Subject: Pallet shuttle for our dense rack

We run a dense pallet store. We need a battery-driven shuttle vehicle that fetches pallets by itself: it runs along the main aisle, turns off into any storage lane, drives under a pallet, lifts it and brings it back. We plan on 150 a year.

Pallets are 1,200 x 800 mm with three lengthwise runners, long side across the lane, and weigh up to 1,200 kg evenly spread. In a lane their undersides lie 235 mm above the lane rails. The shuttle must pass beneath and raise them at least 20 mm clear.

The rails exist and cross at right angles. Centres are 1,056 mm apart in the aisle and 930 mm in the lanes, with heads 40 mm wide. Lane rails lie 20 mm higher and stop 22 mm short of each side of an aisle rail. Between the rails nothing stands above the aisle rail tops. The vehicle may take up 1,100 mm across a lane and 1,250 mm across the aisle. The lift between levels allows 450 kg for the empty vehicle.

Loaded, it should reach 1.2 m/s and pull away at 0.3 m/s². Changing direction and lifting a pallet may take 3 s each. Our chargers and spare packs are 48 V, and we have planned 1,500 W for travel. It should work four hours between charges, with half the trips empty. Wheel bearings should last 15,000 km of aisle travel.

The store is dry, 5 to 40 °C, and fenced while shuttles run. Staff must reach an emergency stop on at least three sides. A dead shuttle has to be recoverable from a lane.

Our own sheet-metal and machining shop will build it. Its machining table takes loose plates up to a metre long, but not a finished frame, and we have no press dies.

The designer's answer:

**What the rails and the pallet fix**

I budget 350 kg for the vehicle. With the pallet that is 1,550 kg, or 15.2 kN.

The deck top must pass under 235 mm and then rise to at least 255 mm above the lane rails. I set it at 211 mm lowered and 266 mm raised, a stroke of 55 mm. That leaves 24 mm under the pallet and lifts it 31 mm clear.

Lane rails lie 20 mm higher than aisle rails. A wheel change of 40 mm gives either idle set of treads 20 mm over its own rail.

**Crossing an 84 mm gap**

At a crossing the lane rail is missing over 22 + 40 + 22 = 84 mm. Four swivelling wheels would need no second set, but a 140 mm wheel drops 70 − √(70² − 42²) = 14 mm into that gap, two wheels at a time. Swivelling under load would also scrub the treads.

So there are two fixed sets. Eight lane wheels stand in pairs 152.4 mm apart, so one wheel of a pair is always on the rail. It then carries the pair's 3.8 kN. The aisle rails are unbroken, so four wheels do there, also at 3.8 kN each.

Wheels are 140 x 48 mm with cast polyurethane treads. In the aisle, steel flanges reach 10 mm below the rail top and guide on the inner faces. In the lanes, four 40 mm rollers do this. Rollers and raised flanges pass 10 mm over the rails that they cross.

All twelve wheels use the same cartridge with two 6206 bearings, 32 mm apart. An aisle wheel overhangs the outer one by 13 mm and loads it with 3.8 × 45/32 = 5.34 kN. At a rating of 19.5 kN that gives (19.5/5.34)³ ≈ 49 million turns, or 21,000 km.

**One motor for both directions**

Pulling away takes 1,550 × 0.3 = 465 N, and rolling at 2.2 % of the weight takes 335 N. On a 70 mm wheel radius that is 56 N m. A 1,500 W servo with 4.77 N m and a 16:1 reducer gives 4.77 × 16 × 0.92 = 70 N m. At 3,000 rpm the vehicle runs at 1.37 m/s.

A second travel motor would stand idle whenever the first works. Instead the reducer has a hollow output for the lane shafts and a side output for the aisle shafts, and both wheel sets always turn. 08B chains on 16-tooth sprockets carry the drive on. An adjustable acetal roller takes up the slack in each of the ten chains.

The aisle wheels move up and down while the motor stays put. Telescopic universal shafts allow that: 20 mm either way over 216 mm between joints is 5.3°.

**Two lifts that must not share a drive**

The deck has to be up on both wheel sets, and down in a lane. A common drive geared to both lifts would always move them together, so wheel change and deck each have a 750 W servo.

Trapezoidal screws would hold the load without a brake. At 35 % efficiency, though, lifting the vehicle at 31 mm/s needs 15.2 × 31/0.35 ≈ 1,350 W. Racks and gears need 15.2 × 31/(0.85 × 0.9) ≈ 620 W. They run back under load, so the motor brakes hold them.

Both lifts use pinions of module 3 with 20 teeth, 30 mm in pitch radius:

- **Wheel change:** 15.2 kN × 0.03/0.9 = 507 N m. The motor gives 2.39 × 300 × 0.85 = 610 N m and the reducer carries 800.
- **Deck:** 12.3 kN × 0.03/0.8 = 461 N m, on a reducer of 500.

On each wall a train of four gears drives two racks, so one cross shaft lifts all four corners. The far gear lags by about 0.5 mm under load. The tooth positions allow for this, so that both racks bear.

Each wheel carrier runs on two size 25 roller guides. The wheels stand 78 mm outside the middle of the meshing teeth, which puts 7.6 kN × 78 mm/2 = 296 N m on each guide, against 990 static.

**A frame bored in loose plates**

A welded frame would need its bores machined after welding, and the table cannot take it. The frame is therefore bolted from 12.7 mm S355 plates. Wall tenons, milled in the same set-up as the bores, enter mortises in the side plates with 0.15 mm of play in height.

The aisle wheels tilt each end wall with 7.6 kN × 100 mm = 760 N m. The floor takes this at the bottom. Two rows of 19 mm struts, 152 mm higher, take it at the top with 2.5 kN each.

**A deck that comes off without upsetting the lift**

The battery lies under the deck. If the deck itself held the posts, every battery change would disturb their alignment. Two milled beams hold posts and guide columns square instead, and the welded deck lies on them under four screws. Its short-side ribs lie 382 mm from the middle, under the pallet's outer runners.

Bronze pads back the posts against tooth thrust. The columns slide in composite bushes.

**Making 150 a year**

Plates are laser cut, then milled. The hood is 1.9 mm DC01 sheet, laser cut and bent, with no press tools. Travel shafts, studs and hubs are turned; gears are hobbed and hardened. Treads are cast onto grooved rims. Motors, reducers, bearings, chains, guides, battery and electrics are bought.

Large plates and panels do not fit a tumbler, so their edges are brushed by hand.

**Power and cables**

A 48 V, 45 Ah lithium iron phosphate pack feeds three drives through an 80 A fuse and a contactor. Three stop buttons act on a safety relay, which drops the contactor and the torque of every drive; the brakes then fall in. The brake sockets in the end panels share the stop buttons' leads. Their two cores have no tie to the shuttle's own supply, so one chafed core can't open the brake.

Cables run under the hatches and cross the chains on a bridge, an arch and the struts. Only two sensor leads rise to the deck, in loops that take up its 55 mm.

A code reader, sensors and a radio are fitted so that the shuttle can fetch pallets by itself. The control program for that isn't shown here and must be proved before release.

**Assembly and service**

The inner walls are fitted out first, while a straight driver reaches their screws. End walls and side plates follow, then shafts, travel unit, carriers, chains, battery, electrics, hood and deck. The lane wheels go on last. With the deck raised and propped, the hatches slide out.

**Check against the brief**

- **Payload 1,200 kg:** not shown yet. With half the load on the middle runner, each long-side rib of the deck sees 2.9 kN × 554 mm/4 over 1,990 mm³ at its cable hole ≈ 200 MPa, against a yield of 355; fatigue at the ribs' welds is still to be worked out. The deck reducer has only 8 % in hand, and that on an estimated train efficiency of 0.8. Its torque must be measured under a full pallet; above 500 N m the deck needs a stronger reducer.
- **Speed and pull-away:** met, 1.37 m/s and (1,003 − 335)/1,550 = 0.43 m/s², against 1.2 and 0.3.
- **Wheel change and lift in 3 s:** met, 1.3 and 1.8 s plus ramps.
- **Pallet height:** met, 212 to 265 mm in service, since the lift halts 1 mm short of each stop.
- **Rails and crossings:** met unladen. In the aisle the wheel carriers pass 27 − 20 = 7 mm over the lane rails; rollers and raised flanges pass 9 to 10 mm over theirs, since the wheel change also halts 1 mm short of each stop. Full load takes an estimated 3 mm from that, and the carriers' gap under load is to be tested too. The rollers clear the lane rails by only 1.35 mm a side, so how exactly the shuttle stops in the aisle is also to be tested, and the buyer must give the tolerance of the lane rails' spacing.
- **Room:** met, 991 of 1,100 mm across a lane and 1,112 of 1,250 mm across the aisle, over the stop buttons and the touch panel.
- **Mass 450 kg:** met. The budget is 350 kg; the pieces add up to about 371 kg, which adds 1.4 % to the loaded weight used above.
- **48 V, 1,500 W:** met; pack, drives and motors are 48 V, and the travel servo is rated 1,500 W.
- **Four hours:** to be tested. 2.16 kWh allows 540 W on average, while loaded cruising takes 335 N × 1.37 = 460 W at the wheels before losses.
- **Bearings 15,000 km:** met by calculation, 21,000 km at full load on even rails. Half the trips are empty, which doubles that and leaves nearly 40 % more load for uneven rails and side thrust from the flanges; what these add is to be measured.
- **Climate:** to be tested at 40 °C, since the drives have no fan.
- **Stops on three sides:** met, at the rear and both ends. The front has none.
- **Recovery:** to be tested. Each end has a tow eye and, 48 mm to the side of it, a socket that opens the travel brake. With only the socket in the long rear face, someone in a lane would have to reach round the corner. Once the brake is open, a loaded shuttle takes 335 N plus the drag of its gearing, and an eye holds 230 kg, or 2.26 kN. The socket takes 24 V and the spare packs give 48 V, so a 24 V battery with an M8 plug must be kept at hand. Towing out of a lane is still to be tried.
- **Workshop:** met for plate size, 990 mm at most; no frame machining and no press dies. Its hours for 150 a year are still to be worked out, as is who hobs and hardens the gears and casts the treads.

There are two more weak points. The gaps under the deck and round the posts are open, which only the fence makes safe. In service hands reach in there while a motor brake alone holds up 46 kg of empty deck, beams and posts, so four loose steel props come with each shuttle. They stand on the hood over the end walls, between the screws, and a slot in each catches the deck's rim. The raised rim is 59 mm above the hood there. The props are 58 mm high over all, so they pass under it upright, and their slots are 6 mm deep, so the deck can sink 7 mm at most. The model doesn't show the props. All four must stand before a hand goes under the deck. A battery change means taking the deck off. That stays open until the buyer says how often spare packs are swapped; for frequent swaps the pack would have to come out with the deck in place.

design.py (build123d, millimetres) builds the pieces and their assembly, and ends with product, the parts list, where each made piece names the folder of its shop programs. Its other words: bodies: what moves as one, the first standing still; joins: how the copies of a body hold; joints: a tree, each at 0 in the pose drawn; flexible: thin and springy; stops: copies that meet at the end of a range; loops: pins that close a linkage; couples: gears, screws, belts and cables; rolls: how it runs on the floor; cables: drawn only; order: each copy with the way it comes from, and how far; show: about six seconds of the product at work; along: threaded on before the wire is fixed; carries: the load of its use; yearly: how many are made in a year; spec: the ratings, loads, sizes and flows of such a product; drives: what moves each axis; tools: tool points with their payload. Part 1 of 4:

FILE: design.py
"""Four-way pallet shuttle, 1200 kg. X runs along the storage lanes, Y along the aisle, Z up; heights count from the top of the aisle rail."""
import math

from build123d import *


# ---- Hood
LENGTH = 1100
WIDTH = 980
HOOD_EDGE, HOOD_TOP = 57, 202
SKIN, SKIN_BEND, SEAM = 1.9, 2, 1
BEVEL_HIGH, BEVEL_DEEP = 12, 25
CORNER = 43  # cut off each corner at 45 degrees
FACET_FOOT, FACET_REACH = 165, 76  # the sloping facet above it: where it starts, and how far it runs along a face
TOP_SEAM = 95  # seams on the top, from the faces
ARCH, ARCH_BRIDGE = 73, 142
DISPLAY_AT, DISPLAY, DISPLAY_CUT = (-132, 131.5), (137, 103), (119, 93)
RECESS_X, RECESS_WIDE, RECESS_TOP = 132, 44, 142
HATCH_HALF = 304
GROMMET_AT, GROMMET_HOLE = (-204, -262), 16
STAY_AT, STAY_WIDE, STAY_REACH, STAY_T, STAY_BEND, STRAP_LIP = (484, 67), 20, 12, 3.42, 3, 9

# ---- Wheels
WHEEL_D, WHEEL_W, HUB_D, TREAD_EDGE = 140, 48, 114, 2.5
WHEEL_PCD, WHEEL_WEB, SPIGOT_D = 60, 16, 30
JACK_PCD, JACK_D = 92, 4
LANE_X = (-427.8, -275.4, 275.4, 427.8)  # a pair is 12 chain pitches apart, and an inner wheel 22 from the lane shaft
LANE_Z, LANE_OUT = 110, 489
WHEEL_TURNS, AXLE_TURNS = (7.5, 60, 105, 112.5), (67.5, 0, 45, 112.5)
AISLE_Z, AISLE_OUT = WHEEL_D / 2, 552
AISLE_Y = 340
FLANGE_D, FLANGE_T, FLANGE_LEAD, FLANGE_ROOT = 160, 7, 2, 7  # the aisle wheels' flanges run 10 deep beside the rails' inner faces
RAIL_TOP = (FLANGE_D - WHEEL_D) / 2  # above the floor, on which the vehicle stands on its flanges when it is out of the rack
RIM_GROOVES, RIM_GROOVE_W, RIM_GROOVE_D = (15, 28), 5, 110  # they key a tread to its hub

# ---- Wheel cartridge, depths from the wheel's outer face
AXLE_FLANGE_D, AXLE_FLANGE_END, AXLE_STEP, AXLE_END = 74, 26, 89.5, 117.5
WHEEL_BEARING = (30, 62, 16)  # 6206
BEARING_DEPTHS = (29, 61)
BEARINGS_END = BEARING_DEPTHS[1] + WHEEL_BEARING[2]
CARTRIDGE_D, CARTRIDGE_NOSE, CARTRIDGE_SEAT, CARTRIDGE_END = 76, 26.5, 59, 83
CARTRIDGE_FLANGE_D, CARTRIDGE_FLANGE_T, CARTRIDGE_PCD = 110, 9.5, 94
SPACER_BORE, AXLE_SHOULDER = 55, 37

# ---- Frame
PLATE, FLOOR_T, CARRIER_T = 12.7, 4.76, 19.05
FRAME_BOTTOM, FRAME_TOP = 35, HOOD_TOP - SKIN
FLOOR_TOP = FRAME_BOTTOM + FLOOR_T
SIDE_HALF, SIDE_OUT = 495, LANE_OUT - CARTRIDGE_SEAT
SIDE_IN = SIDE_OUT - PLATE
CARRIER_OUT = AISLE_OUT - CARTRIDGE_SEAT
CARRIER_IN = CARRIER_OUT - CARRIER_T
GUIDE_HIGH, RAIL_W, RAIL_HIGH, RAIL_SEAT = 40, 23, 23.6, 0.5  # roller guide 25 with its carriage; the rail lies in a milled seat
RAIL_PLAY = 0.3  # the rail is pushed against its seat's inner shoulder, and stands so far clear of the outer one
END_OUT = CARRIER_IN - GUIDE_HIGH + RAIL_SEAT
INNER_IN = 291
INNER_OUT = INNER_IN + PLATE
WALL_HALF, WALL_ARM = 306, 157  # beyond WALL_HALF a wall bridges the chains and universal shafts
TENON_Z, TENON_L, TENON_PLAY, RELIEF, ARM_SCREW_Z = (159, 178), 12, (0.3, 0.15), 6.4, 188  # play across the plate and in height; the mill's corner relief
TAB_Y, TAB_W, TAB_L, TAB_PLAY = 100, 40, 4, 0.2  # under each wall, in the floor
STRUT_AT, STRUT_D, STRUT_BORE = (324, 189), 19.05, 9.5
FLOOR_SCREW_X, END_FOOT_Y, INNER_FOOT_Y = (100, 230, 445), (40, 160, 230, 280), (40, 280)
CLEAT_AT, CLEAT, CLEAT_SCREWS = (368, 58.5), (40, 25.4, 12.7), 24
CHARGE_HOLE_AT, CHARGE_HOLE = (-350, 178), 14
TOW_Z, REAR_TOW_Z, TOW_WINDOW = 44, 82, (60, 44)
FLOOR_HALF, FLOOR_OUT = CARRIER_IN - 10, SIDE_OUT + 3  # it shuts chains and gears off from below
CABLE_NOTCH, END_NOTCH, FACE_NOTCH, TIE_DROP = 177, 181, 186, 10  # in inner walls, end walls and side plates; a cable tie's hole lies under the last two
BRIDGE_Y, BRIDGE_W, BRIDGE_T, BRIDGE_TIES = 167, 60, 3.42, (80, 7)
FACE_SCREW_X = (-380, -220, -70, 70, 220, 380)
CORNER_SCREW_X = (LENGTH - WIDTH) / 2 + SIDE_OUT - PLATE / 2  # on the corner's diagonal
END_SCREW_Y, HATCH_SCREW_Y = (-360, -130, 130, 360), (-370, -306, -246, -40, 40, 246, 306, 370)
GUARD_AT, GUARD_W, GUARD_FOOT, GUARD_SLOPE, GUARD_SCREWS = (346, 173), 126, (-8, 11), (22, 31), 100
ROLLER_X, ROLLER_Z, ROLLER_D, ROLLER_W = 295, 42, 40, 11  # the lane rollers reach 10 below their treads, and pass 10 over the rails that they cross

# ---- Travel drive
CHAIN_PITCH, CHAIN_ROLLER, CHAIN_HIGH, CHAIN_WIDE = 12.7, 8.51, 11.8, 17  # 08B-1
TEETH, SPROCKET_L, SPROCKET_T, SPROCKET_HUB = 16, 28, 7.2, 45
SPROCKET_R = CHAIN_PITCH / 2 / math.sin(math.pi / TEETH)
CHAIN_OUT = (LANE_OUT - AXLE_STEP - SPROCKET_T / 2, LANE_OUT - AXLE_END + SPROCKET_T / 2)
SHAFT_D, SHAFT_BAR = 25, 28.575
SHAFT_BEARING = (25, 47, 12)  # 6005
LANE_SHAFT_Z, LANE_BEARING_OUT = 156, 405
CAP_D, CAP_FLANGE_D, CAP_FLANGE_T, CAP_PCD = 56, 82, 8, 69
TRAVEL_X, TRAVEL_HALF, TRAVEL_TOP = (-62, 42), 50, 196
TRAVEL_INPUT, SIDE_OUTPUT_Z, AISLE_SPROCKET_OUT = (-10, 90.5), 134, 70
TRAVEL_FEET = [(x, y) for x in (-50, 30) for y in (-24, 24)]
AISLE_SHAFT_Z, AISLE_SHAFT_HALF, AISLE_BEARINGS = 90, 178, (-22, 109)
BLOCK_W, BLOCK_T, BLOCK_SCREWS = 60, 16, 40
YOKE_D, YOKE_REACH = 45, 48
SLIPPER_D, SLIPPER_L, SLIPPER_BORE, SLIPPER_HEAD, SLIPPER_PLAY = 44, 51, 25, (31, 3), 0.2
# Place along the chain, and length of the slot: they take up 2.2 % of a lane or aisle chain and 2.6 % of a pair chain.
LANE_SLIPPER, PAIR_SLIPPER, AISLE_SLIPPER = (175, 44), (sum(LANE_X[2:]) / 2, -31), (274, -44)
BRACKET_X, BRACKET_W, BRACKET_T, BRACKET_BEND, BRACKET_FOOT, BRACKET_FEET = -107.5, 60, 6.35, 11, 46, (36, 33)
ARCH_AT, ARCH_SIZE, ARCH_T, ARCH_FEET = (-95, -195), (33, 90, 124), 3.42, (60, 20)
SHAFT_GAP, SHAFT_FLOAT = 2, 0.8  # from the middle of the hollow output to the end of each lane shaft, and from its face to the shoulder
OUTPUT_HALF = TRAVEL_HALF - 4

# ---- Lift gearing
MODULE, PRESSURE, BACKLASH, FACE_WIDTH, GEAR_GAP = 3, 20, 0.15, 28, 1.2
SMALL, LARGE = 20, 48
SMALL_R, LARGE_R, TOOTH_PITCH = MODULE * SMALL / 2, MODULE * LARGE / 2, math.pi * MODULE
LAG = 0.5  # of the last gear behind the pinion under load: the play of three meshes and of the idlers' bearings
LIFT_Z, CHANGE_Y, DECK_Y = 118, LARGE_R, 2 * LARGE_R + SMALL_R
CHANGE_DROP = math.sqrt((2 * SMALL_R) ** 2 - (CHANGE_Y - SMALL_R) ** 2)
CHANGE_TRAIN = [(CHANGE_Y, LIFT_Z, SMALL), (SMALL_R, LIFT_Z - CHANGE_DROP, SMALL), (-SMALL_R, LIFT_Z - CHANGE_DROP, SMALL), (-CHANGE_Y, LIFT_Z, SMALL)]
# The second large idler stands a quarter pitch higher, less half the lag, so that all four posts are cut alike and rise together.
DECK_TRAIN = [(DECK_Y, LIFT_Z, SMALL), (CHANGE_Y, LIFT_Z, LARGE), (-CHANGE_Y, LIFT_Z + TOOTH_PITCH / 4 - LAG / 2, LARGE), (-DECK_Y, LIFT_Z, SMALL)]
PINION_HUB_D, PINION_HUB_L, PINION_SEAT = 50, 25, 55
# The pinions run in wrapped bushes, ISO 3547. A flange is as thick as the bush's wall and lies in a recess; the seat's chamfer clears its bend.
BUSH_FLANGE, BUSH_RECESS, BUSH_BEND = (65, 2.5), (66, 1.5), 2
LIFT_BORE, PINION_SET_Z = 28, -20
BUSH_L, STUD_RECESS, STUD_HEAD, STUD_JOURNAL = 30, 2.5, 3, 29.5
# The small idlers run on drawn cup needle bearings HK3020.
NEEDLE_BEARING_BORE = 30  # shaft diameter, inside the needles
NEEDLE_BEARING_OD = 37  # outside diameter, once pressed in
NEEDLE_BEARING_L = 20  # width
NEEDLE_BEARING_NEEDLE = 2.5  # needle diameter
NEEDLE_BEARING_N = 31  # needles
NEEDLE_BEARING_WALL = 1.0  # cup wall
STUD_D, HOLLOW_D, HOLLOW_BORE, HOLLOW_PCD = NEEDLE_BEARING_BORE, 60, 38, 49
SMALL_BORE, IDLER_BOSS, LARGE_BORE = NEEDLE_BEARING_OD, 43, 65
REDUCER_X, REDUCER_HALF, REDUCER_FLANGE, REDUCER_SCREWS = 161, 54, 108, 84
REDUCER_DOWELS, DOWEL_D, DOWEL_L, DOWEL_PROUD, REDUCER_SINK = [(46, 20), (-46, -20)], 8, 20, 8, (19, 6)
DIAMOND_D, DIAMOND_LAND, DIAMOND_WAIST = 7.96, 1.6, 6  # the second dowel's head takes up 0.14 each way in the distance between the holes
DIAMOND_SHANK = 8.02  # p6 in the wall's H7, so that it keeps its angle
DIAMOND_TURN = math.degrees(math.atan2(*REDUCER_DOWELS[0][::-1]))
CHANGE_INPUT, DECK_INPUT = 150, (68, -20)
CHANGE_STROKE, DECK_STROKE = 40, 55
CARRIER_HALF, CARRIER_Z = 410, (27, 136)
RAIL_Y, RAIL_Z, RAIL_L, RAIL_PITCH = 255, 120, 158, 30
CARRIAGE_Z, CARRIAGE_HOLES, CARRIAGE_SINK = 100, (35, 50), (11, 5.5)
RACK_W, RACK_T, RACK_L, RACK_SCREWS, RACK_SCREW_BACK = 38.1, 25.4, 70, 44, 13
RACK_PHASE = -TOOTH_PITCH / 4 - LAG / 2  # of a gap from the rack's middle: turned end for end, it suits the last gear with its lag, and both racks bear
RACK_Z = LIFT_Z - 2 * TOOTH_PITCH - RACK_PHASE
RACK_Y, RACK_SWEEP = CHANGE_Y + SMALL_R + RACK_SCREW_BACK, (RACK_Z - RACK_L / 2, RACK_Z + RACK_L / 2 + CHANGE_STROKE)
STOP_D, STOP_L, STOP_PLAY, SWITCH_LEAD = 20, 12.5, 0.1, 9.5
STOPS = [(side * RACK_Y, z + way * (STOP_D / 2 + STOP_PLAY)) for side in (1, -1) for z, way in zip(RACK_SWEEP, (-1, 1))]
CHANGE_SWITCHES = [(-RACK_Y, z + way * SWITCH_LEAD) for z, way in zip(RACK_SWEEP, (1, -1))]
DECK_SWITCHES = [(-DECK_Y - SMALL_R - RACK_SCREW_BACK, z) for z in (54, 86)]

# ---- Deck
DECK_L, DECK_HIGH, DECK_TOP = 850, 44, 306
DECK_W, DECK_T, DECK_BEND = 740, 3.42, 4
POST_X, POST_W, POST_HEAD_W, POST_FLARE = 327, 40, 72, 24
POST_Y = DECK_Y + SMALL_R - MODULE + RACK_T / 2
POST_SCREWS, POST_TOOTHED = 32, 100
COLUMN_AT, COLUMN_D = (245, 275), 34.925
PAD_T, PAD, RIB_T, RIB_HIGH = 19.05, (100, 50.8), 9.53, 38
RIB_GAP, RIB_SNIPE = 0.5, 5  # at the tray's rim: the weld gap, and the corner that is cut off to clear the bend
BEAM_T, BEAM_LAND, BEAM_ROUND = 18.5, 52, 10
RIB_HOLES, RIB_HOLE_D, RIB_HOLE_DROP = (-162, 0, 162), 10, 15  # for the sensor leads
SENSOR_LEAD, LEAD_PAIR = 4, 5  # thickness of each, and how far apart they leave the hood
SADDLES = [(-404, -55), (RIB_HOLES[0], GROMMET_AT[1] + 26), (RIB_HOLES[0], -40)]
MIDDLE_SADDLE_X = (-120, 120)  # carry the right sensor's lead along the middle of the deck
DECK_UNDER = DECK_TOP - DECK_T
POST_FOOT, POST_TOP = FLOOR_TOP + DECK_STROKE, DECK_UNDER - PAD_T - BEAM_T
COLUMN_FOOT, COLUMN_HOLE, COLLAR_D, COLLAR_T = 128, 12, 48, 6
GUIDE_W, GUIDE_L, GUIDE_BORE, GUIDE_SCREWS, WIPER_D, WIPER_SEAT = 52, 70, 39, (28, 40), 45, 4
BACK_PAD, BACK_PAD_Z, BACK_PAD_SCREWS, BACK_PAD_PLAY = (22, 56, 42), 128, 32, 0.3
BACK_PAD_Y = POST_Y + RACK_T / 2 + BACK_PAD_PLAY + BACK_PAD[0] / 2

# ---- Electrics: place on the floor, size of the case
BATTERY_AT, BATTERY = (166.5, -128.5), (245, 365, 130)
HOLDER_Y, HOLDER, HOLDER_T, HOLDER_SCREWS, HOLDER_GAUGE = -67, (110, 34, 28), 3.42, (56, 90), (24, 19)  # screws in the pack, and in the wall
UNITS = {  # places, size, sockets, cooling fins
    "Travel drive": ([(-252, -95)], (44, 180, 100), 6, 10),
    "Lift drive": ([(-388, -228), (388, 218)], (36, 140, 90), 5, 10),
    "Fuse": ([(401, -262)], (36, 60, 40), 3, 0),
    "Charge guard": ([(365, -270)], (30, 50, 40), 4, 0),
    "Contactor": ([(392, -165)], (56, 72, 70), 3, 0),
    "Precharge module": ([(356, -50)], (20, 80, 60), 2, 0),
    "Power terminal": ([(394, -30)], (50, 130, 45), 7, 0),
    "Brake chopper": ([(62, 123)], (84, 40, 50), 1, 4),
    "Converter": ([(-388, 210)], (36, 130, 90), 4, 9),
    "Safety relay": ([(-388, -20)], (45, 120, 100), 9, 0),
}
FOOT_L, FOOT_T, SOCKET_HIGH = 14, 3, 8
READER_AT, READER = (0, -283), (56, 36, 45)
BOARD_AT, BOARD, BOARD_HOLES, STANDOFF = (-196, 252), (160, 100, 1.6), (75, 90), 10
BOARD_PITCH, BOARD_ROWS = 14, 62  # two rows of plugs
SCANNER = (82, 21, 51)  # the obstacle sensor under each long face
SCANNER_OUT, SCANNER_SCREWS = 436, 64
STATION_AT, STATION, STATION_PITCH, RADIO_AT, RADIO = (-114, 121), (96, 96, 43), 46, (125, 125), (70, 50, 54)
END_STOP_AT, END_STOP, END_STOP_SCREWS, STOP_WELL = (75, 95), (70, 70, 40), [(27, -27), (-27, 27)], 56
RESCUE_AT, RESCUE_CAP = (-27, -27), (10, 4)  # in the end stop's case, in the corner by the tow eye: diameter, and how far it stands out of the hood
BUTTON_HIGH, BUTTON_PROUD = 23, 6  # each stop button stands further out of the hood than its stroke
END_SENSOR_Z, END_SENSOR, END_SENSOR_SCREWS, END_WINDOWS = 150, (220, 30, 28), 200, [(0, 70), (-66, 40), (66, 40)]
PALLET_SENSOR_X, PALLET_SENSOR, PALLET_SENSOR_SCREWS = (-361, 361), (24, 56, 20), 42
PLUG_W, PLUG_Z, PLUG_OUT, PLUG_SCREW_Z, PLUG_SCREW_OUT = 22, (62, 141), (450, 487), (72, 113), 470
PLUG_BRACKET_X, PROP_X = RECESS_X - PLUG_W / 2 - SKIN, 58

# ---- Standard parts
PITCH = {3: 0.5, 4: 0.7, 5: 0.8, 6: 1, 8: 1.25, 10: 1.5, 12: 1.75}
CLEAR = {3: 3.4, 4: 4.5, 5: 5.5, 6: 6.6, 8: 9, 10: 11, 12: 13.5}
CORE = {3: 2.5, 4: 3.3, 5: 4.2, 6: 5, 8: 6.8, 10: 8.5, 12: 10.2}
HEAD = {3: 5.5, 4: 7, 5: 8.5, 6: 10, 8: 13, 10: 16, 12: 18}  # ISO 4762
SOCKET = {3: 2.5, 4: 3, 5: 4, 6: 5, 8: 6, 10: 8, 12: 10}
KEY_W, KEY_H, KEY_IN_SHAFT, KEY_IN_HUB = 8, 7, 4, 3.3  # DIN 6885
SHORT_KEY, LONG_KEY, LIFT_KEY, REDUCER_KEY = 25, 40, 50, 90
# DIN 471 and 472: groove, thickness, slot, width, lug, plier hole, gap
CIRCLIPS = {25: (23.9, 1.2, 1.3, 3, 4.4, 2, 4.2), 30: (28.6, 1.5, 1.6, 3.5, 5, 2, 4.2), 50: (47, 2, 2.15, 5.1, 6.9, 2.5, 6.3), 62: (65, 2, 2.15, 5.5, 7.3, 2.5, 8.1)}
WASHER = (8.4, 16, 1.6)  # ISO 7089
EYE_THREAD, EYE_COLLAR, EYE_RING = 17, (25, 8), (45, 25)  # DIN 580 M10
LEAD = 0.5  # lead-in chamfer
EDGE_BREAK = 0.3  # on the cut edges that a hand meets; it is not drawn
SLIP, RUN, GRIP = 0.02, 0.04, 0.01  # off a shaft in a hub or pilot, off a journal, on a bearing seat (k6)

UP, DOWN = (Align.CENTER, Align.CENTER, Align.MIN), (Align.CENTER, Align.CENTER, Align.MAX)
FLIP, UPRIGHT = Rot(180, 0, 0), Rot(0, 0, 90)


def frame(z_dir, x_dir, origin=(0, 0, 0)):
    return Plane(origin, x_dir, z_dir).location


# On each wall, x runs to the right as seen from outside, y is the height above the rail, and z points out.
FRONT, REAR = FACES = [frame((0, side, 0), (-side, 0, 0)) for side in (-1, 1)]
LEFT, RIGHT = ENDS = [frame((side, 0, 0), (0, side, 0)) for side in (-1, 1)]
HANDS = list(zip(ENDS, (-1, 1)))
HALF_TURNS = [Rot(0, 0, 0), Rot(0, 0, 180)]


def grid(across, along, at=(0, 0)):
    return [(at[0] + i * across / 2, at[1] + j * along / 2) for i in ((-1, 1) if across else (0,)) for j in ((-1, 1) if along else (0,))]


def ring(diameter, count, start=0, at=(0, 0)):
    turns = [math.radians(start + 360 * k / count) for k in range(count)]
    return [(at[0] + diameter / 2 * math.cos(a), at[1] + diameter / 2 * math.sin(a)) for a in turns]


def mirrored(values):
    return [side * value for side in (-1, 1) for value in values]


def both_sides(right):
    """A symmetric outline from its right half, listed upward."""
    return right + [(-x, y) for x, y in reversed(right)]


def broken(points):
    """An outline in which a third number chamfers that corner."""
    out = []
    for before, (x, y, *cut), after in zip(points[-1:] + points, points, points[1:] + points[:1]):
        for other in (before, after) if cut else ():
            share = cut[0] / math.dist((x, y), other[:2])
            out.append((x + (other[0] - x) * share, y + (other[1] - y) * share))
        out += [] if cut else [(x, y)]
    return out


def half_section(points):
    """The sketch of a turned piece about Z, from diameters and heights."""
    with BuildSketch(Plane.XZ, mode=Mode.PRIVATE) as section:
        Polygon(*broken([(d / 2, *rest) for d, *rest in points]), align=None)
    return section.sketch


def groove(d, z):
    """The corners of a circlip groove that runs down from z."""
    floor, _, slot, *_ = CIRCLIPS[d]
    return [(d + GRIP * (floor < d), z), (floor, z), (floor, z - slot), (d + GRIP * (floor < d), z - slot)]


def holes(places, d, depth=None, lead=0):
    with Locations(*places):
        Hole(d / 2, depth)
        if lead:
            Cone(d / 2, d / 2 + lead, lead, align=DOWN, mode=Mode.SUBTRACT)


def bored(places, d, depth, bore, deep):
    """Counterbored holes that run down from their places."""
    with Locations(*places):
        Cylinder(d / 2, depth, align=DOWN, mode=Mode.SUBTRACT)
        Cylinder(bore / 2, deep, align=DOWN, mode=Mode.SUBTRACT)


def tap_drill_depth(m, depth):
    return depth + 3 * PITCH[m]


def tapped(places, m, depth):
    """Blind threads that run down from their places."""
    bored(places, CORE[m], tap_drill_depth(m, depth), m, depth)


def at_height(points, z):
    return [(x, y, z) for x, y in points]


def key_seat(d, z):
    """Where a key lies in a shaft along Z, on its +X side."""
    return frame((1, 0, 0), (0, 0, 1), (d / 2 - KEY_IN_SHAFT, 0, z))


def cut_keyways(d, keys):
    for z, length in keys:
        with BuildSketch(Plane(key_seat(d, z)), mode=Mode.PRIVATE) as keyway:
            SlotOverall(length, KEY_W)
        extrude(keyway.sketch, amount=KEY_H, mode=Mode.SUBTRACT)


def cut_keyed_bore(d, length, key=KEY_W, deep=KEY_IN_HUB):
    Cylinder(d / 2, length, mode=Mode.SUBTRACT)
    Box(d / 2 + deep, key, length, align=(Align.MIN, Align.CENTER, Align.CENTER), mode=Mode.SUBTRACT)


def legs_of(corners, thick=SKIN, radius=SKIN_BEND):
    """The flat legs of a sheet that is bent along X round these outer corners (y, z): plane, start, end, angle of the next bend."""
    ways = [Vector(0, *b) - Vector(0, *a) for a, b in zip(corners, corners[1:])]
    angles = [0, *(a.get_angle(b) for a, b in zip(ways, ways[1:])), 0]
    backs = [(radius + thick) * math.tan(math.radians(a / 2)) for a in angles]
    return [(Plane((0, *corner), (1, 0, 0), Vector(1, 0, 0).cross(way)), backs[k], way.length - backs[k + 1], angles[k + 1]) for k, (corner, way) in enumerate(zip(corners, ways))]


def bend(leg, half, thick=SKIN, radius=SKIN_BEND):
    """The bend at the end of a leg."""
    plane, _, end, angle = leg
    edge = Wire.make_polygon([plane.from_local_coords((x, end, z)) for x, z in ((-half, 0), (half, 0), (half, -thick), (-half, -thick))])
    return Solid.revolve(Face(edge), angle, Axis(plane.from_local_coords((0, end, -radius - thick)), (-1, 0, 0)))


def channel(corners, half, thick=SKIN, radius=SKIN_BEND):
    """A strip of even width, bent round these corners."""
    with BuildPart(mode=Mode.PRIVATE) as strip:
        for leg in legs_of(corners, thick, radius):
            with BuildSketch(leg[0]):
                Polygon(*both_sides([(half, leg[1]), (half, leg[2])]), align=None)
            extrude(amount=-thick)
            if leg[3]:
                add(bend(leg, half, thick, radius))
    return strip.part


# ======== Hood. A panel's origin lies on the rail under the middle of its face; y points inward.
FACET_SLOPE = (HOOD_TOP - FACET_FOOT) / FACET_REACH
BEVEL_SHORT = CORNER + (HOOD_TOP - BEVEL_HIGH - FACET_FOOT) / FACET_SLOPE + 1.5 * SEAM  # of the full length, at each end
SIDE_MID, END_MID, INNER_MID = SIDE_OUT - PLATE / 2, END_OUT - PLATE / 2, INNER_OUT - PLATE / 2
POST_SLOT = (POST_HEAD_W + 8, RACK_T + 8)
BOARD_PLACES = [(BOARD_AT[0] + i * BOARD_HOLES[0], y) for i in (-1, 0, 1) for _, y in grid(0, BOARD_HOLES[1], BOARD_AT)]


def hood_panel(length, reach):
    """Face, bevel and top flange, which reaches so far in."""
    face, bevel, top = legs_of([(0, 0), (0, HOOD_TOP - BEVEL_HIGH), (BEVEL_DEEP, HOOD_TOP), (reach, HOOD_TOP)])
    side, half = length / 2 - CORNER - SEAM, length / 2 - BEVEL_SHORT
    with BuildPart(mode=Mode.PRIVATE) as panel:
        with BuildSketch(face[0]):
            Polygon(*both_sides([(side, HOOD_EDGE), (side, FACET_FOOT - 1.5 * SEAM), (half, face[2])]), align=None)
        extrude(amount=-SKIN)
        for before, leg in ((face, bevel), (bevel, top)):
            add(bend(before, half))
            with BuildSketch(leg[0]):
                Polygon(*both_sides([(half, leg[1]), (half, leg[2])]), align=None)
            extrude(amount=-SKIN)
    return panel.part


def long_panel():
    with BuildPart(mode=Mode.PRIVATE) as panel:
        add(hood_panel(LENGTH, TOP_SEAM - SEAM / 2))
        with BuildSketch(Plane.XZ):  # an arch over each pair of lane wheels
            with Locations(*[(x, LANE_Z) for x in LANE_X]):
                Circle(ARCH)
                Rectangle(2 * ARCH, LANE_Z, align=(Align.CENTER, Align.MAX))
            with Locations(*[((a + b) / 2, ARCH_BRIDGE) for a, b in (LANE_X[:2], LANE_X[2:])]):
                Rectangle(LANE_X[1] - LANE_X[0], ARCH_BRIDGE, align=(Align.CENTER, Align.MAX))
        extrude(amount=-SKIN, mode=Mode.SUBTRACT)
        holes([(x, WIDTH / 2 - SIDE_MID) for x in FACE_SCREW_X], CLEAR[5] + SEAM)
    return panel.part


def make_front_panel():
    with BuildPart() as panel:
        add(long_panel())
        with BuildSketch(Plane.XZ):
            with Locations(DISPLAY_AT):
                Rectangle(*DISPLAY_CUT)
            with Locations((RECESS_X, RECESS_TOP / 2)):
                RectangleRounded(RECESS_WIDE, RECESS_TOP, 2)
        extrude(amount=-SKIN, mode=Mode.SUBTRACT)
    return panel.part


def make_rear_panel():
    with BuildPart() as panel:
        add(long_panel())
        with BuildSketch(Plane.XZ):  # windows for the stop station, the radio and the tow eye
            for at, size in ((STATION_AT, STATION), (RADIO_AT, RADIO)):
                with Locations(at):
                    RectangleRounded(size[0] + 6, size[1] + 6, 5)
            RectangleRounded(TOW_WINDOW[0], 2 * REAR_TOW_Z + TOW_WINDOW[1], 10)
        extrude(amount=-SKIN, mode=Mode.SUBTRACT)
    return panel.part


def make_end_panel():
    with BuildPart() as panel:
        add(hood_panel(WIDTH, LENGTH / 2 - HATCH_HALF - SEAM))
        with BuildSketch(Plane.XZ):  # arches for the raised aisle wheels, windows for sensor, lamps, stop button, rescue socket and tow eye, vents
            with Locations(*grid(2 * AISLE_Y, 0, (0, AISLE_Z + CHANGE_STROKE))):
                Circle(ARCH)
                Rectangle(2 * ARCH, LANE_Z, align=(Align.CENTER, Align.MAX))
            for x, wide in END_WINDOWS:
                with Locations((x, END_SENSOR_Z)):
                    RectangleRounded(wide + 1, 15, 3)
            with Locations(*grid(END_SENSOR_SCREWS, 0, (0, END_SENSOR_Z))):
                Circle(CLEAR[4] / 2)
            with Locations(END_STOP_AT):
                Circle(STOP_WELL / 2)
                with Locations(RESCUE_AT):
                    Circle((RESCUE_CAP[0] + SEAM) / 2)
                with Locations(*END_STOP_SCREWS):
                    Circle(CLEAR[4] / 2)
            RectangleRounded(TOW_WINDOW[0], 2 * (TOW_Z + CHANGE_STROKE) + TOW_WINDOW[1], 10)
            with Locations(*grid(380, 0, (0, 120))), GridLocations(14, 0, 7, 1):
                SlotOverall(70, 6, rotation=90)
        extrude(amount=-SKIN, mode=Mode.SUBTRACT)
        with BuildSketch(Plane.XY.offset(HOOD_TOP)):
            with Locations(*grid(2 * POST_Y, 0, (0, LENGTH / 2 - POST_X))):
                RectangleRounded(*POST_SLOT[::-1], 4)
            with Locations(*[(y, LENGTH / 2 - END_MID) for y in END_SCREW_Y]):
                Circle((CLEAR[5] + SEAM) / 2)
        extrude(amount=-SKIN, mode=Mode.SUBTRACT)
    return panel.part


def make_corner_cover():
    """The origin lies under the middle of the upright; y points inward along the diagonal."""
    root = math.sqrt(2)
    tip = (2 * (TOP_SEAM - SEAM) - CORNER) / root
    upright, facet, top = legs_of([(0, 0), (0, FACET_FOOT), (FACET_REACH / root, HOOD_TOP), (tip, HOOD_TOP)])
    half = CORNER / root - SEAM
    widest = (HOOD_TOP - BEVEL_HIGH - FACET_FOOT) / FACET_SLOPE / root
    slant = math.hypot(1, FACET_SLOPE * root)
    with BuildPart() as cover:
        with BuildSketch(upright[0]):
            Polygon(*both_sides([(half, HOOD_EDGE), (half, upright[2])]), align=None)
        extrude(amount=-SKIN)
        add(bend(upright, half))
        top_half = tip - FACET_REACH / root - top[1]
        with BuildSketch(facet[0]):
            Polygon(*both_sides([(half, facet[1]), (half + widest - SEAM, widest * slant), (top_half, facet[2])]), align=None)
        extrude(amount=-SKIN)
        add(bend(facet, top_half))
        with BuildSketch(top[0]):
            Polygon(*both_sides([(top_half, top[1]), (SEAM, top[2] - SEAM)]), align=None)
        extrude(amount=-SKIN)
        holes([(0, (WIDTH / 2 - SIDE_MID - CORNER / 2) * root)], CLEAR[5] + SEAM)
    return cover.part


def make_corner_strap():
    """Its back, z = 0, lies in the corner cover; its lips prop the narrow ends of both panels"""
    half, lip = (CORNER - SKIN * (2 - math.sqrt(2))) / math.sqrt(2), STRAP_LIP / math.sqrt(2)
    return channel([(-half - lip, -lip), (-half, 0), (half, 0), (half + lip, -lip)], STAY_WIDE / 2)


def make_corner_stay():
    """From the side plate to the corner strap. The origin is under its screw, and y runs to the corner"""
    land = (LENGTH / 2 - STAY_REACH - STAY_AT[0], WIDTH / 2 - CORNER + STAY_REACH - 2 * SKIN * math.sqrt(2) - SIDE_OUT)
    with BuildPart() as stay:
        add(channel([(-STAY_WIDE / 2, 0), (land[0] - land[1], 0), (land[0], -land[1]), (land[0] - 16, -land[1] - 16)], STAY_WIDE / 2, STAY_T, STAY_BEND))
        holes([(0, 0)], CLEAR[8], 2 * STAY_T)
    return stay.part


def hatch_outline(outer=False):
    """A front one; the origin is the middle of the hood. Inner and outer hatch part at the column, so both slide out under the raised deck"""
    near, far = (COLUMN_AT[1], WIDTH / 2 - TOP_SEAM) if outer else (0, COLUMN_AT[1])
    with BuildSketch(mode=Mode.PRIVATE) as hatch:
        with Locations((0, -(near + far) / 2)):
            Rectangle(2 * HATCH_HALF, far - near - SEAM)
        with Locations(*grid(2 * POST_X, 0, (0, -POST_Y))):
            RectangleRounded(*POST_SLOT, 4, mode=Mode.SUBTRACT)
        with Locations((-COLUMN_AT[0], -COLUMN_AT[1])):
            Circle(WIPER_D / 2 + 2, mode=Mode.SUBTRACT)
        with Locations(GROMMET_AT):  # the sensor leads leave by the slit
            Circle(GROMMET_HOLE / 2, mode=Mode.SUBTRACT)
            Rectangle(SENSOR_LEAD + 1, COLUMN_AT[1] + GROMMET_AT[1], align=(Align.CENTER, Align.MAX), mode=Mode.SUBTRACT)
        with Locations(*[(x, y) for x in (-INNER_MID, INNER_MID) for y in HATCH_SCREW_Y if y < 0]):
            Circle((CLEAR[5] + SEAM) / 2, mode=Mode.SUBTRACT)
    return hatch.sketch


def make_hatch():
    with BuildPart() as hatch:
        extrude(hatch_outline(), amount=SKIN)
    return hatch.part


def make_outer_hatch():
    with BuildPart() as hatch:
        extrude(hatch_outline(outer=True), amount=SKIN)
    return hatch.part


# ======== Bolted frame. A plate's outer face is z = 0, and y is the height above the rail.
def slipper_slot(slipper, start, end):
    """Place, height and length of a slipper's slot. At that height it touches a new chain between these two sprockets from outside."""
    (x, travel), rise = slipper, (end[1] - start[1]) / (end[0] - start[0])
    off = SPROCKET_R + (CHAIN_HIGH + SLIPPER_D) / 2 * math.hypot(1, rise) + SLIPPER_PLAY / 2
    return x, start[1] + rise * (x - start[0]) - math.copysign(off, travel), travel


def slotted(slots, mode=Mode.SUBTRACT):
    for x, z, travel in slots:
        with Locations((x, z + travel / 2)):
            SlotCenterToCenter(abs(travel), CLEAR[8], rotation=90, mode=mode)


SLIPPER_SLOTS = [(side * x, z, travel) for side in (-1, 1) for x, z, travel in (
    slipper_slot(LANE_SLIPPER, (0, LANE_SHAFT_Z), (LANE_X[2], LANE_Z)), slipper_slot(PAIR_SLIPPER, (LANE_X[2], LANE_Z), (LANE_X[3], LANE_Z)))]
AISLE_SLOT = slipper_slot(AISLE_SLIPPER, (0, SIDE_OUTPUT_Z), (AISLE_Y, AISLE_SHAFT_Z))
STAYS, CLEATS, STRUTS = [grid(2 * x, 0, (0, z)) for x, z in (STAY_AT, CLEAT_AT, STRUT_AT)]
CAP_SCREWS = ring(CAP_PCD, 4, 45)
CARTRIDGE_SCREWS = ring(CARTRIDGE_PCD, 4, 45)
PLUG_BRACKET_HALF, PLUG_BRACKET_Z = 29, sum(PLUG_SCREW_Z) / 2
BRACKETS = [(PLUG_BRACKET_X, 1), (-PROP_X, 1), (PROP_X, -1)]  # place of the leg, and the way the foot points
BRACKET_SCREWS = [grid(0, 32, (x + 18 * way, PLUG_BRACKET_Z)) for x, way in BRACKETS]
BOX_SCREWS = [p for at, size in ((STATION_AT, STATION), (RADIO_AT, RADIO)) for p in grid(0, size[1] + FOOT_L, at)]
MORTISES, ARM_SCREWS = [[(x, z) for x in mirrored((INNER_MID, END_MID))] for z in (sum(TENON_Z) / 2, ARM_SCREW_Z)]
MORTISE = (PLATE + TENON_PLAY[0], TENON_Z[1] - TENON_Z[0] + TENON_PLAY[1])
EDGE_THREAD = {5: 12, 6: 14, 8: 15}


def on_edge(xs, y, thick):
    """Places on the top or bottom edge of a plate."""
    return [frame((0, 1 if y > LANE_Z else -1, 0), (1, 0, 0), (x, y, -thick / 2)) for x in xs]


ROLLER_SEATS = on_edge(mirrored([ROLLER_X]), ROLLER_Z, PLATE)


def side_plate_outline():
    with BuildSketch(mode=Mode.PRIVATE) as plate:
        foot = FLOOR_HALF + SEAM
        Polygon(*both_sides([(foot, FLOOR_TOP), (foot, FRAME_BOTTOM), (SIDE_HALF, FRAME_BOTTOM), (SIDE_HALF, FRAME_TOP - 15), (SIDE_HALF - 6, FRAME_TOP)]), align=None)
        with Locations((0, FRAME_BOTTOM)):
            Rectangle(SCANNER[0] + 2, 2 * SCANNER[1], mode=Mode.SUBTRACT)
        with Locations(*grid(2 * ROLLER_X, 0)):
            Rectangle(ROLLER_D + 6, 2 * ROLLER_Z, mode=Mode.SUBTRACT)
        with Locations(*grid(2 * RECESS_X, 0, (0, FRAME_TOP))):
            RectangleRounded(50, 2 * (FRAME_TOP - FACE_NOTCH), 8, mode=Mode.SUBTRACT)
        slotted(SLIPPER_SLOTS)
    return plate.sketch


def side_plate_holes():
    return dict(
        seats=[([(x, LANE_Z) for x in LANE_X], CARTRIDGE_D), ([(0, LANE_SHAFT_Z)], CAP_D)],
        clear=[([(x + u, LANE_Z + v) for x in LANE_X for u, v in CARTRIDGE_SCREWS] + CLEATS + ARM_SCREWS, 8), (grid(2 * RECESS_X, 0, (0, FACE_NOTCH - TIE_DROP)), 6)],
        threads=[([(0, REAR_TOW_Z)], 10), (STAYS, 8), ([(u, LANE_SHAFT_Z + v) for u, v in CAP_SCREWS], 6), (sum(BRACKET_SCREWS, []), 5), (BOX_SCREWS, 4)],
        edge=[(on_edge([*FACE_SCREW_X, -CORNER_SCREW_X, CORNER_SCREW_X], FRAME_TOP, PLATE), 5), (ROLLER_SEATS, 8), (on_edge(mirrored(FLOOR_SCREW_X), FLOOR_TOP, PLATE), 6),
              (on_edge((-SCANNER_SCREWS / 2, SCANNER_SCREWS / 2), FRAME_BOTTOM + SCANNER[1], PLATE), 5)])


def machined_plate(outline, thick, seats=(), bushes=(), recesses=(), clear=(), sunk=(), dowels=(), threads=(), edge=()):
    with BuildPart(mode=Mode.PRIVATE) as plate:
        extrude(outline, amount=thick, dir=(0, 0, -1))
        for places, d in (*seats, *dowels):
            holes(places, d, thick, LEAD)
        for places, d in bushes:
            holes(places, *BUSH_RECESS)
            holes(at_height(places, -BUSH_RECESS[1]), d, thick, BUSH_BEND)
        for places, d in recesses:
            holes(places, d, STUD_RECESS, LEAD)
        for places, m in clear:
            holes(places, CLEAR[m])
        for places, m, sink in sunk:
            bored(places, CLEAR[m], thick, *sink)
        for places, m, *_ in threads:
            holes(places, m)
        for places, m in edge:
            tapped(places, m, EDGE_THREAD[m])
    return plate.part


def make_side_plate():
    with BuildPart() as plate:
        add(machined_plate(side_plate_outline(), PLATE, **side_plate_holes()))
        with BuildSketch(), Locations(*MORTISES):
            Rectangle(*MORTISE)
            with Locations(*grid(MORTISE[0], MORTISE[1] - RELIEF)):
                Circle(RELIEF / 2)
        extrude(amount=-PLATE, mode=Mode.SUBTRACT)
    return plate.part


# Tenon and shoulder are milled in the set-up that bores the wall, so the side plates hold the bores of all four walls in line.
ARM_END = [(SIDE_IN - 10, WALL_ARM), (SIDE_IN - 4, TENON_Z[0]), *[(SIDE_IN + TENON_L, z) for z in TENON_Z], (SIDE_IN, TENON_Z[1]), (SIDE_IN, ARM_SCREW_Z + 5.5), (SIDE_IN - 2, FRAME_TOP)]
ARM_RELIEF = (SIDE_IN + RELIEF / 3, TENON_Z[1] + RELIEF / 3)
ARM_THREADS = [frame((side, 0, 0), (0, 1, 0), (side * SIDE_IN, ARM_SCREW_Z, -PLATE / 2)) for side in (-1, 1)]


def wall_outline():
    with BuildSketch(mode=Mode.PRIVATE) as wall:
        Polygon(*both_sides([(WALL_HALF, FLOOR_TOP), (WALL_HALF, WALL_ARM), *ARM_END]), align=None)
        fillet([v for v in wall.vertices() if abs(abs(v.X) - WALL_HALF) + abs(v.Y - WALL_ARM) < 0.1], 12)
        chamfer([v for v in wall.vertices() if abs(v.X) > SIDE_IN + 1], 2 * LEAD)
        with Locations(*grid(2 * ARM_RELIEF[0], 0, (0, ARM_RELIEF[1]))):
            Circle(RELIEF / 2, mode=Mode.SUBTRACT)
        with Locations(*grid(2 * TAB_Y, 0, (0, FLOOR_TOP))):
            Rectangle(TAB_W, 2 * TAB_L)
    return wall.sketch


def handed(hand, points):
    return [(hand * y, z) for y, z, *_ in points]


def end_wall_outline():
    with BuildSketch(mode=Mode.PRIVATE) as wall:
        add(wall_outline())
        with Locations((0, FRAME_TOP)):
            RectangleRounded(60, 2 * (FRAME_TOP - END_NOTCH), 8, mode=Mode.SUBTRACT)
        with Locations(*grid(2 * DECK_Y, 0, (0, LIFT_Z))):  # the deck's shaft, pinion and driver pass here
            Circle(SMALL_R + 2 * MODULE, mode=Mode.SUBTRACT)
    return wall.sketch


GUARDS = grid(2 * GUARD_AT[0], 0, (0, GUARD_AT[1]))
GUARD_SCREW_PLACES = [p for at in GUARDS for p in grid(GUARD_SCREWS, 0, at)]
RAILS, RAIL_HOLES = grid(2 * RAIL_Y, 0, (0, RAIL_Z)), [(0, k * RAIL_PITCH) for k in range(-2, 3)]
RAIL_SEATS = grid(2 * RAIL_Y + RAIL_PLAY, 0, (0, RAIL_Z))


def end_wall_holes(hand):
    studs = handed(hand, CHANGE_TRAIN[1:])
    return dict(
        bushes=[(handed(hand, CHANGE_TRAIN[:1]), PINION_SEAT)],
        recesses=[(studs, STUD_D), (STOPS, STOP_D)],
        clear=[(STRUTS, 8), ([(0, END_NOTCH - TIE_DROP)], 6)],
        threads=[(studs + STOPS, 10), (GUARD_SCREW_PLACES, 5), ([(y, z + v) for y, z in RAILS for _, v in RAIL_HOLES], 6)] + [(handed(hand, CHANGE_SWITCHES), 12, 1)] * (hand < 0),
        edge=[(on_edge(END_SCREW_Y, FRAME_TOP, PLATE), 5), (on_edge(mirrored(END_FOOT_Y), FLOOR_TOP, PLATE), 6), (ARM_THREADS, 8)])


def end_wall(hand):
    with BuildPart(mode=Mode.PRIVATE) as wall:
        add(machined_plate(end_wall_outline(), PLATE, **end_wall_holes(hand)))
        with Locations(*RAIL_SEATS):
            Box(RAIL_W + RAIL_PLAY, FRAME_TOP, RAIL_SEAT, align=DOWN, mode=Mode.SUBTRACT)
    return wall.part


def make_left_end_wall():
    return end_wall(-1)


def make_right_end_wall():
    return end_wall(1)


def inner_wall_outline(hand):
    with BuildSketch(mode=Mode.PRIVATE) as wall:
        add(wall_outline())
        with Locations(*grid(2 * DECK_Y + 12, 0, (0, FRAME_TOP))):  # for cables, and the heads of the lowered posts
            RectangleRounded(104, 2 * (FRAME_TOP - CABLE_NOTCH), 8, mode=Mode.SUBTRACT)
        with Locations(*handed(hand, DECK_TRAIN[1:3])):
            Circle(HOLLOW_BORE / 2, mode=Mode.SUBTRACT)
        if hand > 0:
            with Locations(CHARGE_HOLE_AT):
                Circle(CHARGE_HOLE / 2, mode=Mode.SUBTRACT)
    return wall.sketch


GUIDE_SCREW_PLACES = grid(*GUIDE_SCREWS, (COLUMN_AT[1], COLUMN_FOOT + GUIDE_L / 2))
HOLLOW_SCREWS = ring(HOLLOW_PCD, 4, 45)
HOLDER_WALL_SCREWS = grid(HOLDER_SCREWS[1], 0, (HOLDER_Y, FLOOR_TOP + BATTERY[2] + HOLDER_GAUGE[1]))
FLANGE_SCREWS = grid(REDUCER_SCREWS, REDUCER_SCREWS)


def on_reducer(hand, points):
    """The left wall carries the wheel-change reducer, the right one the deck's."""
    return [((-CHANGE_Y if hand < 0 else DECK_Y) + u, LIFT_Z + v) for u, v in points]


def inner_wall_holes(hand):
    hollows, stud = handed(hand, DECK_TRAIN[1:3]), handed(hand, DECK_TRAIN[3:])
    return dict(
        bushes=[(handed(hand, DECK_TRAIN[:1]), PINION_SEAT)],
        recesses=[(stud, STUD_D), (hollows, HOLLOW_D)],
        clear=[(GUIDE_SCREW_PLACES + STRUTS, 8)],
        sunk=[(on_reducer(hand, FLANGE_SCREWS), 10, REDUCER_SINK)],
        dowels=[(on_reducer(hand, REDUCER_DOWELS), DOWEL_D)],
        threads=[(stud, 10), (grid(2 * BACK_PAD_Y, BACK_PAD_SCREWS, (0, BACK_PAD_Z)), 8),
                 ([(y + u, z + v) for y, z in hollows for u, v in HOLLOW_SCREWS] + HOLDER_WALL_SCREWS * (hand > 0), 6)] + [(handed(hand, DECK_SWITCHES), 12, 1)] * (hand < 0),
        edge=[(on_edge(HATCH_SCREW_Y, FRAME_TOP, PLATE) + on_edge([hand * BRIDGE_Y], CABLE_NOTCH, PLATE), 5), (on_edge(mirrored(INNER_FOOT_Y), FLOOR_TOP, PLATE), 6), (ARM_THREADS, 8)])


def make_left_inner_wall():
    return machined_plate(inner_wall_outline(-1), PLATE, **inner_wall_holes(-1))


def make_right_inner_wall():
    return machined_plate(inner_wall_outline(1), PLATE, **inner_wall_holes(1))


BLOCK_X = (-AISLE_BEARINGS[1] - BLOCK_T / 2, -AISLE_BEARINGS[0] + BLOCK_T / 2)
BLOCK_FEET = [p for y in (-AISLE_Y, AISLE_Y) for x in BLOCK_X for p in grid(0, BLOCK_SCREWS, (x, y))]
UNIT_FEET = [p for places, size, *_ in UNITS.values() for at in places for p in grid(0, size[1] + FOOT_L, at)]
READER_FEET = grid(READER[0] + FOOT_L, 0, READER_AT)
FLOOR_THREADS = [(UNIT_FEET + READER_FEET, 4), (BOARD_PLACES, 3)]
INNER_FEET, END_FEET = [[p for y in ys for p in grid(2 * x, 2 * y)] for x, ys in ((INNER_MID, INNER_FOOT_Y), (END_MID, END_FOOT_Y))]
SIDE_FEET = [p for x in FLOOR_SCREW_X for p in grid(2 * x, 2 * SIDE_MID)] + [p for at in grid(2 * CLEAT_AT[0], 2 * SIDE_IN - CLEAT[2]) for p in grid(CLEAT_SCREWS, 0, at)]
SLIPPER_FEET = [p for y in mirrored(AISLE_SLOT[:1]) for p in grid(0, BRACKET_FEET[0], (BRACKET_X - BRACKET_T + BRACKET_FEET[1], y))]
ARCH_SCREWS = grid(0, ARCH_FEET[0], (ARCH_AT[0] + ARCH_FEET[1], ARCH_AT[1]))


def floor_outline():
    with BuildSketch(mode=Mode.PRIVATE) as floor:
        Rectangle(2 * FLOOR_HALF, 2 * FLOOR_OUT)
        with Locations(*grid(2 * ROLLER_X, 2 * FLOOR_OUT)):
            SlotCenterToCenter(2 * (FLOOR_OUT - SIDE_MID), ROLLER_D + 6, rotation=90, mode=Mode.SUBTRACT)
        with Locations(*grid(0, 2 * SCANNER_OUT)):
            Rectangle(SCANNER[0] + 2, 2 * SCANNER[2] + 2, mode=Mode.SUBTRACT)
        with Locations(READER_AT):
            RectangleRounded(READER[0] - 12, READER[1] - 12, 4, mode=Mode.SUBTRACT)
        with Locations(*grid(2 * INNER_MID, 2 * TAB_Y), *grid(2 * END_MID, 2 * TAB_Y)):
            Rectangle(PLATE + 2 * TAB_PLAY, TAB_W + 2 * TAB_PLAY, mode=Mode.SUBTRACT)
        for places, m in ((TRAVEL_FEET + BLOCK_FEET, 8), (INNER_FEET + END_FEET + SIDE_FEET + SLIPPER_FEET, 6), (ARCH_SCREWS, 5)):
            with Locations(*places):
                Circle(CLEAR[m] / 2, mode=Mode.SUBTRACT)
    return floor.sketch


def make_floor_plate():
    return machined_plate(floor_outline(), FLOOR_T, threads=FLOOR_THREADS)


CLEAT_HOLES = on_edge(mirrored([CLEAT_SCREWS / 2]), FLOOR_TOP, CLEAT[2])

def make_floor_cleat():
    """Ties a side plate to the floor between a pair of lane wheels."""
    with BuildPart() as cleat:
        with Locations((0, FLOOR_TOP + CLEAT[1] / 2)):
            Box(*CLEAT, align=DOWN)
        holes([(0, CLEAT_AT[1])], 8)
        tapped(CLEAT_HOLES, 6, EDGE_THREAD[6])
    return cleat.part


STRUT_THREAD, STRUT_TUBE_L = 20, END_OUT - PLATE - INNER_OUT
STRUT_SECTION = [(0, INNER_IN), (STRUT_D, INNER_IN, LEAD), (STRUT_D, -INNER_IN, LEAD), (0, -INNER_IN)]
STRUT_TUBE_SECTION = [(STRUT_BORE, STRUT_TUBE_L), (STRUT_D, STRUT_TUBE_L, LEAD), (STRUT_D, 0, LEAD), (STRUT_BORE, 0)]


def make_strut():
    with BuildPart() as strut:
        revolve(half_section(STRUT_SECTION), Axis.Z)
        tapped([Pos(0, 0, INNER_IN), Pos(0, 0, -INNER_IN) * FLIP], 8, STRUT_THREAD)
    return strut.part


def make_strut_tube():
    with BuildPart() as tube:
        revolve(half_section(STRUT_TUBE_SECTION), Axis.Z)
    return tube.part


# ======== Wheels. The wheel's outer face is z = 0 for all these pieces but the two spacers.
WHEEL_SCREWS, JACK_HOLES = ring(WHEEL_PCD, 6), ring(JACK_PCD, 2, 30)
WHEEL_RECESS, WHEEL_SINK = 2, 6.5
RIM_BORE = HUB_D - 16
RIM = [(HUB_D, 0), *[p for z in RIM_GROOVES for p in ((HUB_D, -z), (RIM_GROOVE_D, -z), (RIM_GROOVE_D, -z - RIM_GROOVE_W), (HUB_D, -z - RIM_GROOVE_W))]]
AISLE_RIM = [*RIM, (HUB_D, FLANGE_ROOT - WHEEL_W), (HUB_D + 2 * FLANGE_ROOT, -WHEEL_W)]
HUB_WEB = [(RIM_BORE, -WHEEL_W, 1), (RIM_BORE, -WHEEL_WEB), (SPIGOT_D, -WHEEL_WEB, 1), (SPIGOT_D, -WHEEL_RECESS, LEAD), (HUB_D - 15, -WHEEL_RECESS), (HUB_D - 11, 0)]
HUB_SECTION = [*HUB_WEB, *RIM, (HUB_D, -WHEEL_W)]
AISLE_HUB_SECTION = [
    *HUB_WEB, *AISLE_RIM, (WHEEL_D, -WHEEL_W), (FLANGE_D, -WHEEL_W - FLANGE_LEAD, 1), (FLANGE_D, -WHEEL_W - FLANGE_T, 1),
    (CARTRIDGE_FLANGE_D + 3, -WHEEL_W - FLANGE_T, LEAD), (CARTRIDGE_FLANGE_D + 3, -WHEEL_W)]
AXLE_KEY = [(-(AXLE_STEP + AXLE_END) / 2, SHORT_KEY)]
AXLE_SECTION = [
    (0, -WHEEL_RECESS), (SPIGOT_D - SLIP, -WHEEL_RECESS, LEAD), (SPIGOT_D - SLIP, -WHEEL_WEB), (AXLE_FLANGE_D, -WHEEL_WEB, LEAD), (AXLE_FLANGE_D, -AXLE_FLANGE_END, LEAD),
    (AXLE_SHOULDER, -AXLE_FLANGE_END), (AXLE_SHOULDER, -BEARING_DEPTHS[0]), (WHEEL_BEARING[0] + GRIP, -BEARING_DEPTHS[0]), *groove(WHEEL_BEARING[0], -BEARINGS_END),
    (WHEEL_BEARING[0] + GRIP, -AXLE_STEP, LEAD), (SHAFT_D - SLIP, -AXLE_STEP), (SHAFT_D - SLIP, -AXLE_END, LEAD), (0, -AXLE_END)]
CARTRIDGE_SECTION = [
    (SPACER_BORE, -CARTRIDGE_NOSE), (CARTRIDGE_D, -CARTRIDGE_NOSE, 1), (CARTRIDGE_D, CARTRIDGE_FLANGE_T - CARTRIDGE_SEAT), (CARTRIDGE_FLANGE_D, CARTRIDGE_FLANGE_T - CARTRIDGE_SEAT, LEAD),
    (CARTRIDGE_FLANGE_D, -CARTRIDGE_SEAT, LEAD), (CARTRIDGE_D - RUN, -CARTRIDGE_SEAT), (CARTRIDGE_D - RUN, -CARTRIDGE_END, 1), (WHEEL_BEARING[1], -CARTRIDGE_END, 1),
    *groove(WHEEL_BEARING[1], -BEARINGS_END)[::-1], (WHEEL_BEARING[1], -BEARING_DEPTHS[0]), (SPACER_BORE, -BEARING_DEPTHS[0])]
SPACER_L = BEARING_DEPTHS[1] - BEARING_DEPTHS[0] - WHEEL_BEARING[2]
SPACER_SECTION = [(SPACER_BORE, 0), (WHEEL_BEARING[1] - 0.2, 0, LEAD), (WHEEL_BEARING[1] - 0.2, -SPACER_L, LEAD), (SPACER_BORE, -SPACER_L)]
INNER_SPACER_SECTION = [(WHEEL_BEARING[0] + 0.1, 0), (AXLE_SHOULDER, 0, LEAD), (AXLE_SHOULDER, -SPACER_L, LEAD), (WHEEL_BEARING[0] + 0.1, -SPACER_L)]


def wheel_hub(section):
    with BuildPart(mode=Mode.PRIVATE) as hub:
        revolve(half_section(section), Axis.Z)
        bored(at_height(WHEEL_SCREWS, -WHEEL_RECESS), CLEAR[6], WHEEL_WEB, HEAD[6] + 1, WHEEL_SINK)
        holes(JACK_HOLES, JACK_D)
    return hub.part


def make_wheel_hub():
    return wheel_hub(HUB_SECTION)


def make_aisle_hub():
    """Its flange guides the shuttle in the aisle, and passes between the aisle rail and the ends of the crossing rails."""
    return wheel_hub(AISLE_HUB_SECTION)


def make_tread():
    """Polyurethane, 92 Shore A, cast onto the grooved, knurled and primed rim."""
    with BuildPart() as tread:
        revolve(half_section([*RIM, (HUB_D, -WHEEL_W), (WHEEL_D, -WHEEL_W, TREAD_EDGE), (WHEEL_D, 0, TREAD_EDGE)]), Axis.Z)
    return tread.part


def make_aisle_tread():
    with BuildPart() as tread:
        revolve(half_section([*AISLE_RIM, (WHEEL_D, -WHEEL_W), (WHEEL_D, 0, TREAD_EDGE)]), Axis.Z)
    return tread.part


def make_axle():
    with BuildPart() as axle:
        revolve(half_section(AXLE_SECTION), Axis.Z)
        holes(WHEEL_SCREWS, 6)
        cut_keyways(SHAFT_D, AXLE_KEY)
    return axle.part


def make_cartridge():
    with BuildPart() as cartridge:
        revolve(half_section(CARTRIDGE_SECTION), Axis.Z)
        holes(CARTRIDGE_SCREWS, 8)
    return cartridge.part


def make_bearing_spacer():
    with BuildPart() as spacer:
        revolve(half_section(SPACER_SECTION), Axis.Z)
    return spacer.part


def make_inner_spacer():
    with BuildPart() as spacer:
        revolve(half_section(INNER_SPACER_SECTION), Axis.Z)
    return spacer.part


# ======== Travel shafts
def stepped(seats, lead=1):
    """The section of a shaft from (diameter, top, bottom) of each length, listed downward, with a lead-in at each end."""
    points = [(d, z) for d, *ends in seats for z in ends]
    return [(0, points[0][1]), (*points[0], lead), *points[1:-1], (*points[-1], lead), (0, points[-1][1])]


LANE_SHOULDERS = (OUTPUT_HALF + SHAFT_FLOAT, LANE_OUT - AXLE_END)
LANE_SHAFT_KEYS = [((SHAFT_GAP + OUTPUT_HALF) / 2, LONG_KEY), (LANE_SHOULDERS[1] + SPROCKET_L / 2, SHORT_KEY)]
LANE_SHAFT_SECTION = [
    (0, LANE_BEARING_OUT + SHAFT_BEARING[2]), (SHAFT_D + GRIP, LANE_BEARING_OUT + SHAFT_BEARING[2], 1), *groove(SHAFT_D, LANE_BEARING_OUT),
    (SHAFT_D + GRIP, LANE_SHOULDERS[1]), (SHAFT_BAR, LANE_SHOULDERS[1]), (SHAFT_BAR, LANE_SHOULDERS[0]), (SHAFT_D - SLIP, LANE_SHOULDERS[0]), (SHAFT_D - SLIP, SHAFT_GAP, 1), (0, SHAFT_GAP)]
AISLE_SHAFT_KEYS = [(z, SHORT_KEY) for z in (SPROCKET_L / 2 - AISLE_SHAFT_HALF, AISLE_SPROCKET_OUT + SPROCKET_L / 2, AISLE_SHAFT_HALF - SPROCKET_L / 2)]
AISLE_SHAFT_SECTION = [
    (0, AISLE_SHAFT_HALF), (SHAFT_D - SLIP, AISLE_SHAFT_HALF, LEAD), (SHAFT_D - SLIP, AISLE_BEARINGS[1] + BLOCK_T + 2), (SHAFT_D + GRIP, AISLE_BEARINGS[1] + BLOCK_T), *groove(SHAFT_D, AISLE_BEARINGS[1]),
    (SHAFT_D + GRIP, AISLE_SPROCKET_OUT), (SHAFT_BAR, AISLE_SPROCKET_OUT), (SHAFT_BAR, AISLE_BEARINGS[0]), (SHAFT_D + GRIP, AISLE_BEARINGS[0]),
    (SHAFT_D + GRIP, AISLE_BEARINGS[0] - BLOCK_T), (SHAFT_D - SLIP, AISLE_BEARINGS[0] - BLOCK_T - 2), (SHAFT_D - SLIP, -AISLE_SHAFT_HALF, LEAD), (0, -AISLE_SHAFT_HALF)]
CAP_REACH, CAP_FLOOR, BEARING_LIP = SIDE_OUT - LANE_BEARING_OUT, 4, 41
